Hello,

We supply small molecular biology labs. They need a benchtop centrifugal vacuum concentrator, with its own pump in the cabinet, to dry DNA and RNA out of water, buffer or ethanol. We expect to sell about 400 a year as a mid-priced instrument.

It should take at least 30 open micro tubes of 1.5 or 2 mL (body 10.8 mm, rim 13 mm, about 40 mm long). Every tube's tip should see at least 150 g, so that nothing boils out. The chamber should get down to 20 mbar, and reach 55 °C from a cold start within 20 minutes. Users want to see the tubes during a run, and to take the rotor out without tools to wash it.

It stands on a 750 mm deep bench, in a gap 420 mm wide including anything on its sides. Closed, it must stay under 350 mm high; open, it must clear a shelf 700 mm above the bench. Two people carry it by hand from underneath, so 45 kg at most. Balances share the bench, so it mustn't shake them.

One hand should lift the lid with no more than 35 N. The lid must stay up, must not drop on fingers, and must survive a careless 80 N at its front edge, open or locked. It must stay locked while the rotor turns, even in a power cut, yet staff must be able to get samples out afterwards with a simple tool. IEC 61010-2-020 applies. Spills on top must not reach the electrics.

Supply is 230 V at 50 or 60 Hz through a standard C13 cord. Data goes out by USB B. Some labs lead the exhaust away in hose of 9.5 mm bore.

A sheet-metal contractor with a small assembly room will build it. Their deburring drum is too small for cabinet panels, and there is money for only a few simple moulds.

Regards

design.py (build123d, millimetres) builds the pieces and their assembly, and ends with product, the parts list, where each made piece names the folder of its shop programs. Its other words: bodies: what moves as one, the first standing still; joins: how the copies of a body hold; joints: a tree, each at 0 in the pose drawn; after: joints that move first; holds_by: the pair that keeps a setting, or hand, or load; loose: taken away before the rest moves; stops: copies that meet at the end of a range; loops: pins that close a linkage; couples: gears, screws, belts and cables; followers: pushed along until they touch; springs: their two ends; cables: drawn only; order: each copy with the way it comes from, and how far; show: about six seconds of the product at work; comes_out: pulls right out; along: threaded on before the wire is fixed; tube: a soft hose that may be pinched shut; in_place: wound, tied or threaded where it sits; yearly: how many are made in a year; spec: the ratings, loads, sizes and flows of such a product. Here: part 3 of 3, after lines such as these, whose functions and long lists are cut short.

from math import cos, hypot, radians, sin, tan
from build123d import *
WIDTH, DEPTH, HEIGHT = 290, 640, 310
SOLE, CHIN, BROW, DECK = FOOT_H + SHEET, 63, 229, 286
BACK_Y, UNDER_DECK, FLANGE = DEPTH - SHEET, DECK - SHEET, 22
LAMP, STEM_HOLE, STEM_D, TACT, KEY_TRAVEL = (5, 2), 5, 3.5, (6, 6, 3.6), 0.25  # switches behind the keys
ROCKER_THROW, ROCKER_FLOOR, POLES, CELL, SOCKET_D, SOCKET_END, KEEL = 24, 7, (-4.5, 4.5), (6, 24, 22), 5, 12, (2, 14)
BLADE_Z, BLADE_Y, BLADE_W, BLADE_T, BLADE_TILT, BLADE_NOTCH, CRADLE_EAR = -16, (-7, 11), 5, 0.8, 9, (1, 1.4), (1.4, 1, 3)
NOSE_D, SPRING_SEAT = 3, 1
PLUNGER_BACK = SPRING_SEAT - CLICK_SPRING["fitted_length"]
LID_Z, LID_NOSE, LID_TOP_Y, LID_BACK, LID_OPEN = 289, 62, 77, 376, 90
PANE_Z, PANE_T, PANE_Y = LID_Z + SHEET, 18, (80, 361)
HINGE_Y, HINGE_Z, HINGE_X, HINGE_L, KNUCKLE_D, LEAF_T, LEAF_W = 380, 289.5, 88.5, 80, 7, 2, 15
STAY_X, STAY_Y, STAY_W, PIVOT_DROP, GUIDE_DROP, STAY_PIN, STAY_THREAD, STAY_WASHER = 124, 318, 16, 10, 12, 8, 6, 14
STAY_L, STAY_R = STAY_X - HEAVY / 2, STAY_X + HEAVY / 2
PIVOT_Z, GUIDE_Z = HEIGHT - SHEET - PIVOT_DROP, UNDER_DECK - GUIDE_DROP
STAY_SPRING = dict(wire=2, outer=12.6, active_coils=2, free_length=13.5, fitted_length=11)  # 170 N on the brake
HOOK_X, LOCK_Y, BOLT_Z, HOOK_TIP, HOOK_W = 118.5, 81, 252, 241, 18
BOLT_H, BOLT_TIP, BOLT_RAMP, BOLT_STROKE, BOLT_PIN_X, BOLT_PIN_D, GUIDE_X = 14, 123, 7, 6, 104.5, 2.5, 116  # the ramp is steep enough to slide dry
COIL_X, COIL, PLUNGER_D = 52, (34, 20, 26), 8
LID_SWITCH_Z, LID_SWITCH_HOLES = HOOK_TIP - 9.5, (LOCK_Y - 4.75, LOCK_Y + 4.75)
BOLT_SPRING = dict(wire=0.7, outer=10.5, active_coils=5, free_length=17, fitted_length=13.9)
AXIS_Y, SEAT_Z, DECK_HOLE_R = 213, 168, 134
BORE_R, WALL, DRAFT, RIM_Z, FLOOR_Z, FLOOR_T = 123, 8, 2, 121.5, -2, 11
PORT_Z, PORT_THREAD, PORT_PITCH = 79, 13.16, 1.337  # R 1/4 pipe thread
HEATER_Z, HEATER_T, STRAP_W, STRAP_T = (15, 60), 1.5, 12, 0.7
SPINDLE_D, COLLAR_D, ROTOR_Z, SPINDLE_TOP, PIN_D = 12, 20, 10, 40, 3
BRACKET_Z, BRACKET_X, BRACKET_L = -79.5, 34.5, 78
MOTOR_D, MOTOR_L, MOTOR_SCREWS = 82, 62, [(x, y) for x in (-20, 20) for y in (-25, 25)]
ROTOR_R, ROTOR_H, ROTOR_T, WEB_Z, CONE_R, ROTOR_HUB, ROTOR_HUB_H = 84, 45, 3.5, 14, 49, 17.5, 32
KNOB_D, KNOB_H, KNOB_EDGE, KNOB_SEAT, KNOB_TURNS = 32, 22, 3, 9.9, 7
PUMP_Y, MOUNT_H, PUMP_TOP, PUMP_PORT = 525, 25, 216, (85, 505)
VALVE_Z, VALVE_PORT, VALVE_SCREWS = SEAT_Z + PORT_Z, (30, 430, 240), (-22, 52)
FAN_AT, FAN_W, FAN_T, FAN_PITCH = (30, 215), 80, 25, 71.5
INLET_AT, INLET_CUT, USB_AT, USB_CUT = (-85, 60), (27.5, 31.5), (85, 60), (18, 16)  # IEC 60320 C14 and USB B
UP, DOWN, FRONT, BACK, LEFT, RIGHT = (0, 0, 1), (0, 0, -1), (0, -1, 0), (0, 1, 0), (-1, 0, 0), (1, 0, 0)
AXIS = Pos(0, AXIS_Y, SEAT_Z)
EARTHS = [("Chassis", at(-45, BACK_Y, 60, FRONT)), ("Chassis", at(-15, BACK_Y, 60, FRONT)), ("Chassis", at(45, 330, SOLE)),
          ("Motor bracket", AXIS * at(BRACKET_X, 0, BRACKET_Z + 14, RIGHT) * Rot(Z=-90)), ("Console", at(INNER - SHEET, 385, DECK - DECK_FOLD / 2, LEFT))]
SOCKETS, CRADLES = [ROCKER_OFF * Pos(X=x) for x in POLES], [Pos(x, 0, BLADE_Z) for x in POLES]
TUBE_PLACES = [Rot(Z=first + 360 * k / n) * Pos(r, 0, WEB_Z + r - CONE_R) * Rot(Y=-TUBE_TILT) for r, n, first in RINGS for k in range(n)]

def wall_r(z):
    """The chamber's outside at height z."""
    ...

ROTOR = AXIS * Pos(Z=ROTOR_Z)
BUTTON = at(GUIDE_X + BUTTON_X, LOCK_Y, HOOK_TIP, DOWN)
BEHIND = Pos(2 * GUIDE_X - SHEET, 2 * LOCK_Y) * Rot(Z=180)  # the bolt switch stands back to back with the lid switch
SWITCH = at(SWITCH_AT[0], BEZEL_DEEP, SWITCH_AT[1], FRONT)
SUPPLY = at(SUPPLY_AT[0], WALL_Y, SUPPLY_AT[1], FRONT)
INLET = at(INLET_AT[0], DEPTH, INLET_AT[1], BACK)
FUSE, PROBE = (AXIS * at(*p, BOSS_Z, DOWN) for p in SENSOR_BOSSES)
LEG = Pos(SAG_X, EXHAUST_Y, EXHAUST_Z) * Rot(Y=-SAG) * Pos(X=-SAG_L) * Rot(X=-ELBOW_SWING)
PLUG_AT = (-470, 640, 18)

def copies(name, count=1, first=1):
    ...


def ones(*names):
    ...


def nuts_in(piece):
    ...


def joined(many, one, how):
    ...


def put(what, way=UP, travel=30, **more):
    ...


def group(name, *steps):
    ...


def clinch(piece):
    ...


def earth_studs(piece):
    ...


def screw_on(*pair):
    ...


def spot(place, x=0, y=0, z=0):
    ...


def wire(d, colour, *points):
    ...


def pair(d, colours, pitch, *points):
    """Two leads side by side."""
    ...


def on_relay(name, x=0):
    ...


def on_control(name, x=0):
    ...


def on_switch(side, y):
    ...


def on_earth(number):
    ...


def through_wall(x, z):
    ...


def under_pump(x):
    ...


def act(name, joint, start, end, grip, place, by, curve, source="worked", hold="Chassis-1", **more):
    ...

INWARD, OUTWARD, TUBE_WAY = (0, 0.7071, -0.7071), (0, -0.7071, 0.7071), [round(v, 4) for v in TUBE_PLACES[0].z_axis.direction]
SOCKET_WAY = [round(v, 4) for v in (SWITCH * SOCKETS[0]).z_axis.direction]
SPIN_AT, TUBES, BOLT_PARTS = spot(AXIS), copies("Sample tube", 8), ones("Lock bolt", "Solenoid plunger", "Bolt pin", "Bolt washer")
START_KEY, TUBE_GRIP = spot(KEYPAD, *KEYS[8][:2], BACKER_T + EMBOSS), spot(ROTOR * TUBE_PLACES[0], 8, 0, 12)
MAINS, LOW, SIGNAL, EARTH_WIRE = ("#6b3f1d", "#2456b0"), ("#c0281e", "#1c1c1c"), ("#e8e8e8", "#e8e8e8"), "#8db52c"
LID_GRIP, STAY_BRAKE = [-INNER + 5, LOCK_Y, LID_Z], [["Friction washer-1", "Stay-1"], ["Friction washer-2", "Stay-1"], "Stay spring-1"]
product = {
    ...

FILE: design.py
    "joins": [
        *[join for piece in ("Console", "Bulkhead", "Hood", "Left side", "Right side") for join in joined(nuts_in(piece), piece, "press")],
        *[[f"Earth stud-{k}", f"{piece}-1", "press"] for k, (piece, _) in enumerate(EARTHS, 1)],
        *joined(copies("Foot nut", 4), "Chassis", "press"), *joined(copies("Hinge nut", 4) + copies("Control standoff", 6), "Console", "press"),
        *joined(copies("Relay standoff", 5), "Bulkhead", "press"),
        # Pockets, hook, lugs and hinge bar are TIG welded, and the pockets' open corners filled; studs and bushes are stud welded
        *joined(copies("Finger pocket", 2) + copies("Chamber stud", 4) + copies("Lock bush", 3) + ["Deck lug-1"], "Console", "weld"),
        *joined(copies("Lid bush", 2) + ones("Hinge bar", "Lid hook", "Lid lug"), "Lid cover", "weld"),
        *joined(ones("Keypad frame", "Keypad backer"), "Console", "glue"), ["Overlay-1", "Keypad backer-1", "glue"], *joined(copies("Display digit", 5) + copies("Lamp", 10) + copies("Key switch", 11), "Control board", "solder"),
        ["Switch bezel-1", "Console-1", "snap"], ["Mains switch-1", "Switch bezel-1", "snap"], *joined(ones("Mains inlet", "USB socket"), "Chassis", "snap"),
        ["Cord connector-1", "Mains inlet-1", "press"],  # plugged in by hand and held by its contacts
        *[["Bolt pin-1", piece, "press"] for piece in ones("Solenoid plunger", "Lock bolt")],
        ["Lid seal-1", "Chamber-1", "press"], ["Band heater-1", "Chamber-1", "glue"], *joined(ones("Lower heater strap", "Upper heater strap"), "Band heater", "clamp"),
        # Unbalance turns with the spindle, so the outer rings are tight (M7) and the inner ones a push fit (h5), drawn at nominal size
        *joined(copies("Outer ring", 2), "Bearing plate", "press"), *joined(copies("Inner ring", 2), "Spindle", "press"),
        # Plate, well, motor and pump screws take thread locker, and the vacuum port PTFE tape; these are no joins here
        ["Drive pin-1", "Spindle-1", "press"],
        *[[f"{name}-{k + 1}", f"Coupling disc-{k // 4 + 1}", how] for k in range(8) for name, how in (("Magnet", "glue"), ("Magnet plug", "press"))],
        *[[f"Disc pin-{k}", piece, "press"] for k, shaft in enumerate(ones("Spindle", "Motor shaft"), 1) for piece in (shaft, f"Coupling disc-{k}")],
        ["Knob stud-1", "Rotor knob-1", "press"], *joined(TUBES[1:], "Rotor", "rests"),
        *joined(ones("Vacuum port", "Vacuum valve"), "Chamber hose", "press"), *joined(ones("Vacuum valve", "Pump"), "Suction hose", "press"),
        *joined(ones("Pump", "Exhaust elbow"), "Exhaust hose", "press"), *joined(ones("Exhaust elbow", "Silencer adaptor"), "Drop hose", "press"), ["Exhaust clip-1", "Exhaust hose-1", "clamp"],
    ],
    "joints": [
        {"name": "bolt", "type": "slide", "on": "frame", "moves": "bolt", "at": [BOLT_PIN_X, LOCK_Y, BOLT_Z], "axis": LEFT, "range": [0, BOLT_STROKE]},
        {"name": "lid", "type": "hinge", "on": "frame", "moves": "lid", "at": [0, HINGE_Y, HINGE_Z], "axis": LEFT, "range": [0, LID_OPEN],
         "holds_by": ["Friction washer-2", "Stay-1"]},  # near shut the brake's 4.2 N m barely exceeds the lid's 4.1 N m; a balance spring is still to be added
        {"name": "stay", "type": "hinge", "on": "lid", "moves": "stay", "at": [STAY_X, STAY_Y, PIVOT_Z], "axis": RIGHT},
        {"name": "button", "type": "slide", "on": "frame", "moves": "button", "at": spot(BUTTON), "axis": UP, "range": [-2, 1.5]},
        {"name": "bolt button", "type": "slide", "on": "frame", "moves": "bolt button", "at": spot(BEHIND * BUTTON), "axis": UP, "range": [-2, 1.5]},
        {"name": "rocker", "type": "hinge", "on": "frame", "moves": "rocker", "at": spot(SWITCH), "axis": RIGHT, "range": [0, ROCKER_THROW], "holds_by": ["Rocker plunger-1", "Contact blade-1"]},
        {"name": "plungers", "type": "slide", "on": "rocker", "moves": "plungers", "at": spot(SWITCH * SOCKETS[0], z=PLUNGER_BACK), "axis": SOCKET_WAY, "range": [0, 1.5]},
        {"name": "blades", "type": "hinge", "on": "frame", "moves": "blades", "at": spot(SWITCH * CRADLES[0]), "axis": LEFT, "range": [0, 2 * BLADE_TILT]},
        {"name": "key", "type": "slide", "on": "frame", "moves": "key", "at": START_KEY, "axis": INWARD, "range": [0, KEY_TRAVEL],
         "holds_by": ["Key stem-9", "Key switch-9"]},  # pressed through the overlay; its dome returns it and keeps no setting
        {"name": "motor", "type": "hinge", "on": "frame", "moves": "motor", "at": spot(AXIS, z=BRACKET_Z), "axis": UP},
        {"name": "spindle", "type": "hinge", "on": "frame", "moves": "spindle", "at": SPIN_AT, "axis": UP},
        {"name": "knob", "type": "screw", "on": "spindle", "moves": "knob", "at": spot(AXIS, z=SPINDLE_TOP), "axis": UP, "pitch": 1, "range": [0, 360 * KNOB_TURNS], "comes_out": True,
         "after": {"bolt": BOLT_STROKE, "lid": LID_OPEN}},
        {"name": "rotor", "type": "slide", "on": "spindle", "moves": "rotor", "at": spot(ROTOR), "axis": UP, "range": [0, 32], "comes_out": True, "holds_by": "hand",
         "after": {"bolt": BOLT_STROKE, "lid": LID_OPEN, "knob": 360 * KNOB_TURNS}},
        {"name": "tube", "type": "slide", "on": "rotor", "moves": "tube", "at": spot(ROTOR * TUBE_PLACES[0]), "axis": TUBE_WAY, "range": [0, 40], "loose": True,
         "after": {"bolt": BOLT_STROKE, "lid": LID_OPEN}},
    ],
    "stops": [{"joint": "lid", "at": 0, "between": ["Lid pane-1", "Lid seal-1"]}, {"joint": "lid", "at": LID_OPEN, "between": ["Stay-1", "Guide screw-1"]},
              {"joint": "bolt", "at": 0, "between": ["Lock bolt-1", "Lock bracket-1"]}, {"joint": "bolt", "at": BOLT_STROKE, "between": ["Solenoid plunger-1", "Solenoid-1"]},
              *[{"joint": "rocker", "at": end, "between": ["Rocker-1", "Mains switch-1"]} for end in (0, ROCKER_THROW)],
              {"joint": "knob", "at": 0, "between": ["Rotor knob-1", "Rotor-1"]}, {"joint": "rotor", "at": 0, "between": ["Rotor-1", "Spindle-1"]}],
    "loops": [{"between": ["stay", "frame"], "type": "slot", "at": [STAY_X, STAY_Y, GUIDE_Z], "axis": RIGHT, "along": DOWN}],
    # No teeth: the magnets pull through the closure plate, and slip at 0.7 N m, over twice the motor's peak
    "couples": [{"follows": "spindle", "drive": "motor", "ratio": 1, "between": ["Magnet-1", "Magnet-5"]}],
    "followers": [{"joint": "bolt", "between": ["Lock bolt-1", "Lid hook-1"], "toward": -1},  # the closing hook wedges it back; for opening, the solenoid draws it
                  {"joint": "plungers", "between": ["Rocker plunger-1", "Contact blade-1"], "toward": -1},
                  {"joint": "blades", "between": ["Contact blade-1", "Rocker plunger-1"], "toward": 1},
                  {"joint": "button", "between": ["Lid switch button-1", "Lid hook-1"], "toward": 1},
                  {"joint": "bolt button", "between": ["Bolt switch button-1", "Lock bolt-1"], "toward": 1}],
    "springs": [{"copy": "Stay spring-1", "from": ["frame", [STAY_R + 2, STAY_Y, GUIDE_Z]], "to": ["frame", [STAY_R + 2 + STAY_SPRING["fitted_length"], STAY_Y, GUIDE_Z]]},
                {"copy": "Bolt spring-1", "from": ["frame", [COIL_X + COIL[0], LOCK_Y, BOLT_Z]], "to": ["bolt", [COIL_X + COIL[0] + BOLT_SPRING["fitted_length"], LOCK_Y, BOLT_Z]]},
                *[{"copy": f"Rocker spring-{k}", "from": ["rocker", spot(SWITCH * place, z=SPRING_SEAT)], "to": ["plungers", spot(SWITCH * place, z=PLUNGER_BACK)]} for k, place in enumerate(SOCKETS, 1)]],
    "cables": [
        wire(7, "#5d6366", (spot(INLET, z=36), BACK), ((-135, 690, 3.5), FRONT), ((-185, 587, 3.5), LEFT), (PLUG_AT, LEFT)),
        *pair(2.6, MAINS, 6, (spot(INLET, y=4, z=-26), FRONT), *under_pump(-60), through_wall(0, -5), ((110, 300, SOLE + 5), FRONT), ((110, 110, SOLE + 8), FRONT), (spot(SWITCH, y=-9, z=-24), FRONT)),
        *pair(2.6, MAINS, 7.6, (spot(SWITCH, y=9, z=-24), BACK), ((100, 300, 70), BACK), (on_relay("mains"), BACK)),
        wire(2.6, EARTH_WIRE, (spot(INLET, y=-8, z=-26), FRONT), ((-62, 606, 90), RIGHT), (on_earth(1), DOWN)),
        wire(2.6, EARTH_WIRE, ((-15, PUMP_Y + 58, SOLE + MOUNT_H + 66), BACK), (on_earth(2), DOWN)),
        wire(2.6, EARTH_WIRE, (on_earth(3), BACK), ((62, 345, 60), UP), ((56, 280, 100), FRONT), (on_earth(4), FRONT)),
        wire(2.6, EARTH_WIRE, (on_earth(3), BACK), ((60, 362, 70), UP), ((130, 368, 200), UP), (on_earth(5), UP)),
        wire(2.6, EARTH_WIRE, (on_earth(3), BACK), ((85, 380, 50), UP), (spot(SUPPLY, 16, -39, 18), UP)),
        *pair(2.6, MAINS, 7.6, (on_relay("supply"), FRONT), ((20, 365, 66), RIGHT), (spot(SUPPLY, y=-39, z=18), UP)),
        *pair(1.8, LOW, 4, (spot(SUPPLY, y=39, z=18), UP), ((30, 370, 182), LEFT), (on_relay("12 V"), BACK)),
        *pair(2.6, MAINS, 7.6, ((0, PUMP_Y - 58, SOLE + MOUNT_H + 66), FRONT), through_wall(0, 0), ((-30, 368, 68), LEFT), (on_relay("pump"), BACK)),
        *pair(2.6, MAINS, 7.6, (spot(AXIS, 0, MOTOR_D / 2, BRACKET_Z - 30), BACK), (on_relay("motor"), BACK)),
        *pair(1.4, SIGNAL, 2, (spot(AXIS, 0, MOTOR_D / 2, BRACKET_Z - 12), BACK), ((-20, 350, 125), BACK), (on_relay("tacho"), BACK)),
        # The thermal fuse lies in the heater's live lead, ahead of its limit thermostat
        wire(2.6, MAINS[0], (on_relay("heater", -3.8), FRONT), ((-105, 200, 130), FRONT), (spot(FUSE, -1, 21, 2.5), BACK)),
        wire(2.6, MAINS[0], (spot(FUSE, 1, 21, 2.5), FRONT), ((-134, 190, 148), UP), (spot(AXIS, -wall_r(HEATER_Z[0]) - 1, -4, HEATER_Z[0]), UP)),
        wire(2.6, MAINS[1], (on_relay("heater", 3.8), FRONT), ((-133, 240, 140), FRONT), (spot(AXIS, -wall_r(HEATER_Z[0]) - 1, 4, HEATER_Z[0]), UP)),
        *pair(1.4, LOW, 2.5, ((VALVE_PORT[0] / 2, VALVE_PORT[1], VALVE_PORT[2] - 51), DOWN), ((8, 432, 90), DOWN), through_wall(3, 5), ((-40, 362, 110), UP), (on_relay("valve"), BACK)),
        *pair(1.4, LOW, 2.5, ((FAN_AT[0], BACK_Y - 12, FAN_AT[1] - FAN_W / 2), DOWN), ((20, 622, 60), DOWN), *under_pump(15), through_wall(-3, 5), ((-30, 366, 110), UP), (on_relay("fan"), BACK)),
        *pair(1.4, LOW, 5, ((COIL_X + 8, LOCK_Y - 4, BOLT_Z - COIL[2] / 2), DOWN), ((72, 110, 132), BACK), ((66, 300, 132), BACK), (on_relay("lock"), BACK)),
        # Lid switch and bolt switch lie in series
        wire(1.4, SIGNAL[0], (on_switch(1, -7), DOWN), ((112, 62, 210), FRONT), (on_control("lid", 1.25), OUTWARD)),
        wire(1.4, SIGNAL[0], (on_switch(1, 7), DOWN), ((GUIDE_X, LOCK_Y + 7, LID_SWITCH_Z - 12), LEFT), (on_switch(-1, 7), UP)),
        wire(1.4, SIGNAL[0], (on_switch(-1, -7), DOWN), ((108, 62, 210), FRONT), (on_control("lid", -1.25), OUTWARD)),
        *pair(1.4, SIGNAL, 2, (spot(PROBE, 0, 21, 2), FRONT), ((98, 75, 180), UP), (on_control("sensor"), OUTWARD)),
        wire(4, "#3a3d42", ((USB_AT[0], DEPTH - 24, USB_AT[1]), FRONT), *under_pump(50), through_wall(7, 0), ((80, 280, 100), FRONT), ((80, 70, 170), UP), (on_control("usb"), OUTWARD)),
        wire(5, "#9a9da0", (on_relay("ribbon"), FRONT), ((-112, 300, 120), FRONT), ((-105, 110, 125), FRONT), (on_control("ribbon"), OUTWARD)),
    ],
    "order": [
        put("Chassis"), *earth_studs("Chassis"), put(copies("Foot nut", 4)), put(copies("Foot", 4), DOWN), put(copies("Foot screw", 4), DOWN),
        put("Mains inlet", BACK), put("USB socket", BACK), put("Fan", FRONT), put(copies("Fan screw", 4), BACK),
        group("bulkhead", put("Bulkhead"), *clinch("Bulkhead"), put(copies("Relay standoff", 5), BACK), put("Grommet", BACK), put("Relay board", FRONT),
              put(copies("Relay screw", 5), FRONT), put("Power supply", FRONT), put(copies("Supply screw", 2), BACK)),
        put(["@bulkhead"]), *screw_on("Chassis", "Bulkhead"),
        # The spindle goes in while a sleeve can back the upper inner ring; the lower bearing follows, pushed on both rings, with plate and spindle on a stepped anvil
        group("spindle unit", put("Bearing plate"), put(["Outer ring-1", "Inner ring-1"], DOWN),
              group("spindle", put("Spindle"), put("Drive pin", RIGHT)), put(["@spindle"], UP, 60),
              put("Bearing spacer", DOWN, 40), put(["Outer ring-2", "Inner ring-2"], DOWN, 40), put("Circlip", DOWN),
              group("upper disc", put("Coupling disc"), put(copies("Magnet", 4)), put(copies("Magnet plug", 4))), put(["@upper disc"], DOWN), put("Disc pin", RIGHT)),
        group("drive", put("Motor bracket"), *earth_studs("Motor bracket"), put(ones("Motor", "Motor shaft"), DOWN, 40), put(copies("Motor screw", 4)),
              group("lower disc", put(["Coupling disc-2"]), put(copies("Magnet", 4, 5), DOWN), put(copies("Magnet plug", 4, 5), DOWN)), put(["@lower disc"], UP, 40), put(["Disc pin-2"], BACK)),
        group("chamber", put("Chamber"), put("Band heater", DOWN, 120), {"put": ones("Lower heater strap", "Upper heater strap"), "in_place": "opened"},
              put("Vacuum port", BACK), put(ones("Thermal fuse", "Thermistor"), DOWN), put(copies("Sensor screw", 2), DOWN),
              put("Well O-ring", DOWN), put("Closure plate", DOWN), put(["@drive"], DOWN), put(copies("Well screw", 4), DOWN),
              put(["@spindle unit"], UP, 180), put(copies("Plate screw", 3)), put("Deck gasket")),
        group("lock", put("Lock bracket"), put(ones("Lid switch", "Lid switch button"), RIGHT), put(ones("Bolt switch", "Bolt switch button"), LEFT),
              put(copies("Lid switch screw", 2), RIGHT), put(copies("Lid switch nut", 2), LEFT),
              group("solenoid", put(ones("Solenoid", "Solenoid plunger")), put("Bolt spring", RIGHT), put("Bolt washer", RIGHT), put("Lock bolt", RIGHT), put("Bolt pin", FRONT)),
              put(["@solenoid"], LEFT, 80), put(copies("Solenoid screw", 2))),
        group("console", put("Console"), put(copies("Finger pocket", 2) + ["Deck lug-1"], DOWN), put(copies("Chamber stud", 4) + copies("Lock bush", 3), DOWN),
              *clinch("Console"), *earth_studs("Console"), put(copies("Hinge nut", 4), DOWN), put(copies("Control standoff", 6), OUTWARD),
              group("display", put("Control board"), put(copies("Display digit", 5) + copies("Lamp", 10), OUTWARD), put(copies("Key switch", 11) + copies("Key stem", 11), OUTWARD)),
              put(["@display"], INWARD), put(copies("Control screw", 6), INWARD),
              *[put(name, OUTWARD) for name in ("Keypad frame", "Keypad backer", "Overlay")], put("Switch bezel", FRONT),
              put(ones("Mains switch", "Rocker") + copies("Rocker spring", 2) + copies("Rocker plunger", 2) + copies("Contact blade", 2), FRONT, 40),
              put(["@chamber"], DOWN, 280), put(copies("Chamber nut", 4), DOWN), {"put": ["@lock"], "path": [[0, 0, -50], [100, 0, 0]]}, put(copies("Lock screw", 3), DOWN)),
        put(["@console"], UP, 300), *screw_on("Chassis", "Console"), *screw_on("Console", "Bulkhead"),
        put("Chamber hose", BACK, 70), put("Vacuum valve", BACK), *screw_on("Vacuum valve", "Bulkhead"),
        group("pump", put("Pump"), put(copies("Pump mount", 4), DOWN)), put(["@pump"], UP, 300), put(copies("Pump screw", 4), DOWN),
        put("Suction hose", UP, 120), group("exhaust hose", put("Exhaust hose"), put("Exhaust clip", DOWN)), put(["@exhaust hose"], UP, 120),
        put("Lid seal"), put("Rotor", UP, 120), group("knob", put("Rotor knob"), put("Knob stud")), put(["@knob"], UP, 90),
        *[put([name], place.z_axis.direction, 40) for name, place in zip(TUBES, TUBE_PLACES[:24:3])],
        group("lid", put("Lid cover"), put(copies("Lid bush", 2) + ones("Hinge bar", "Lid hook", "Lid lug"), DOWN), put("Stay", DOWN), put("Pivot screw", LEFT), put("Stay nut", RIGHT, 8.2), put("Lid pane", DOWN, 130),
              put(ones("Front retainer", "Rear retainer"), DOWN, 130), put(copies("Hinge leaf", 2) + copies("Hinge base", 2), DOWN), put(copies("Lid screw", 4) + copies("Leaf screw", 4), DOWN)),
        put(["@lid"], UP, 110, aside={name: [-BOLT_STROKE, 0, 0] for name in BOLT_PARTS}), put(copies("Hinge screw", 4)),
        {"put": ["Friction washer-1"], "path": [[0, 0, -30], [0, 20, 0], [60, 0, 0]]}, put(["Friction washer-2"], RIGHT), put("Spring washer", RIGHT), put("Stay spring", RIGHT), put("Guide screw", RIGHT),
        {"put": ["Stay nut-2"], "path": [[-9, 0, 0], [0, 0, -30], [0, 20, 0], [80, 0, 0]]},
        group("hood", put("Hood"), *clinch("Hood")), put(["@hood"]), *screw_on("Chassis", "Hood"),
        *[step for side, way in (("Left side", LEFT), ("Right side", RIGHT)) for step in (
            group(side, put(side), *clinch(side)), put([f"@{side}"], way, 90), *screw_on("Chassis", side), *screw_on(side, "Console"), *screw_on(side, "Hood"))],
        put("Exhaust grommet", LEFT, 90),
        group("exhaust", put("Exhaust elbow"), *[put(name, -LEG.z_axis.direction) for name in ("Drop hose", "Silencer adaptor", "Silencer")]), put(["@exhaust"], -LEG.x_axis.direction),
        put("Cord connector", BACK), put("Mains plug"),
    ],
    "show": [{"move": {"rocker": ROCKER_THROW}, "seconds": 0.3}, {"light": True, "seconds": 0.3}, {"move": {"motor": 1440}, "seconds": 2.5, "steady": True},
             {"move": {"bolt": BOLT_STROKE}, "seconds": 0.3}, {"move": {"lid": LID_OPEN}, "seconds": 1.6}, {"move": {"tube": 40}, "seconds": 1}],
    "spec": {
        "size": [None, None, HEIGHT], "grams": 39000, "volts": 230, "watts": 500, "rpm": 1600, "rcf": 285, "range_c": [10, 65], "hot": {"Band heater-1": 80},
        "mates": [["Rotor-1", "tube 1.5 hole"]],
        "wetted": ones("Sample tube", "Rotor", "Rotor knob", "Spindle", "Chamber", "Lid seal", "Lid pane", "Vacuum port", "Bearing plate", "Outer ring", "Inner ring", "Circlip",
                       "Coupling disc", "Magnet plug", "Disc pin", "Well O-ring", "Closure plate"),
        "meets": ["water", "ethanol"],  # liquid touches the tube only, vapour the rest
        "flows": [{"of": "air", "bar": -1, "in": spot(AXIS, 0, BORE_R - 10, PORT_Z), "out": spot(LEG, z=-100), "bore": 5}],
        "loads": [{"on": "Lid pane-1", "newtons": 5000, "way": DOWN, "at": spot(AXIS, z=PANE_Z + PANE_T - SEAT_Z)}, {"joint": "knob", "newton_metres": 1}, {"joint": "lid", "newtons": 100}],
        "work": [{"drive": "motor", "by": "motor", "out": "spindle", "travel": 360, "newtons": 60, "rated": 180}],
        "acts": [
            act("switch on", "rocker", 0, ROCKER_THROW, "Rocker-1", spot(SWITCH, y=-9, z=6.5), [*copies("Rocker spring", 2), *[[f"Rocker plunger-{k}", f"Contact blade-{k}"] for k in (1, 2)]],
                [[0, 60], [10.5, 40], [13.5, -7], [ROCKER_THROW, -24]]),
            act("lift lid", "lid", 0, LID_OPEN, "Lid cover-1", LID_GRIP, STAY_BRAKE, [[0, 28], [30, 25], [60, 18], [LID_OPEN, 7]], after={"bolt": BOLT_STROKE}),
            act("fit rotor", "rotor", 32, 0, "Rotor-1", spot(ROTOR, ROTOR_R - 2, 0, ROTOR_H), [["Rotor-1", "Spindle-1"]], [[32, -1], [0, -1]]),
            act("rotor lid", "knob", 360 * KNOB_TURNS, 0, "Rotor knob-1", spot(ROTOR, KNOB_D / 2, 0, ROTOR_HUB_H + KNOB_H / 2), [["Knob stud-1", "Spindle-1"], ["Rotor knob-1", "Rotor-1"]],
                [[360 * KNOB_TURNS, 10], [30, 10], [0, 800]], hold="Rotor-1"),
            act("tube into hole", "tube", 40, 0, TUBES[0], TUBE_GRIP, [[TUBES[0], "Rotor-1"]], [[40, 0], [0, -0.01]], hold="Rotor-1"),
            act("close lid", "lid", LID_OPEN, 0, "Lid cover-1", LID_GRIP, [*STAY_BRAKE, ["Lid hook-1", "Lock bolt-1"], "Bolt spring-1", ["Lid pane-1", "Lid seal-1"]],
                [[LID_OPEN, 9], [60, 5], [30, 2], [3, 1], [2.5, 3.5], [2, 4.5], [1.1, 7], [1, 3.5], [0.3, 10], [0, 9.5]]),
            act("key press", "key", 0, KEY_TRAVEL, "Key stem-9", START_KEY, ["dome of the bought tactile switch, under the embossed film"], [[0, 0], [0.15, 3], [0.2, 1.8], [KEY_TRAVEL, 3.5]], "usual for a tactile switch"),
            act("tube from hole", "tube", 0, 40, TUBES[0], TUBE_GRIP, [[TUBES[0], "Rotor-1"]], [[0, 0.01], [40, 0.01]], hold="Rotor-1"),
        ],
    },
}
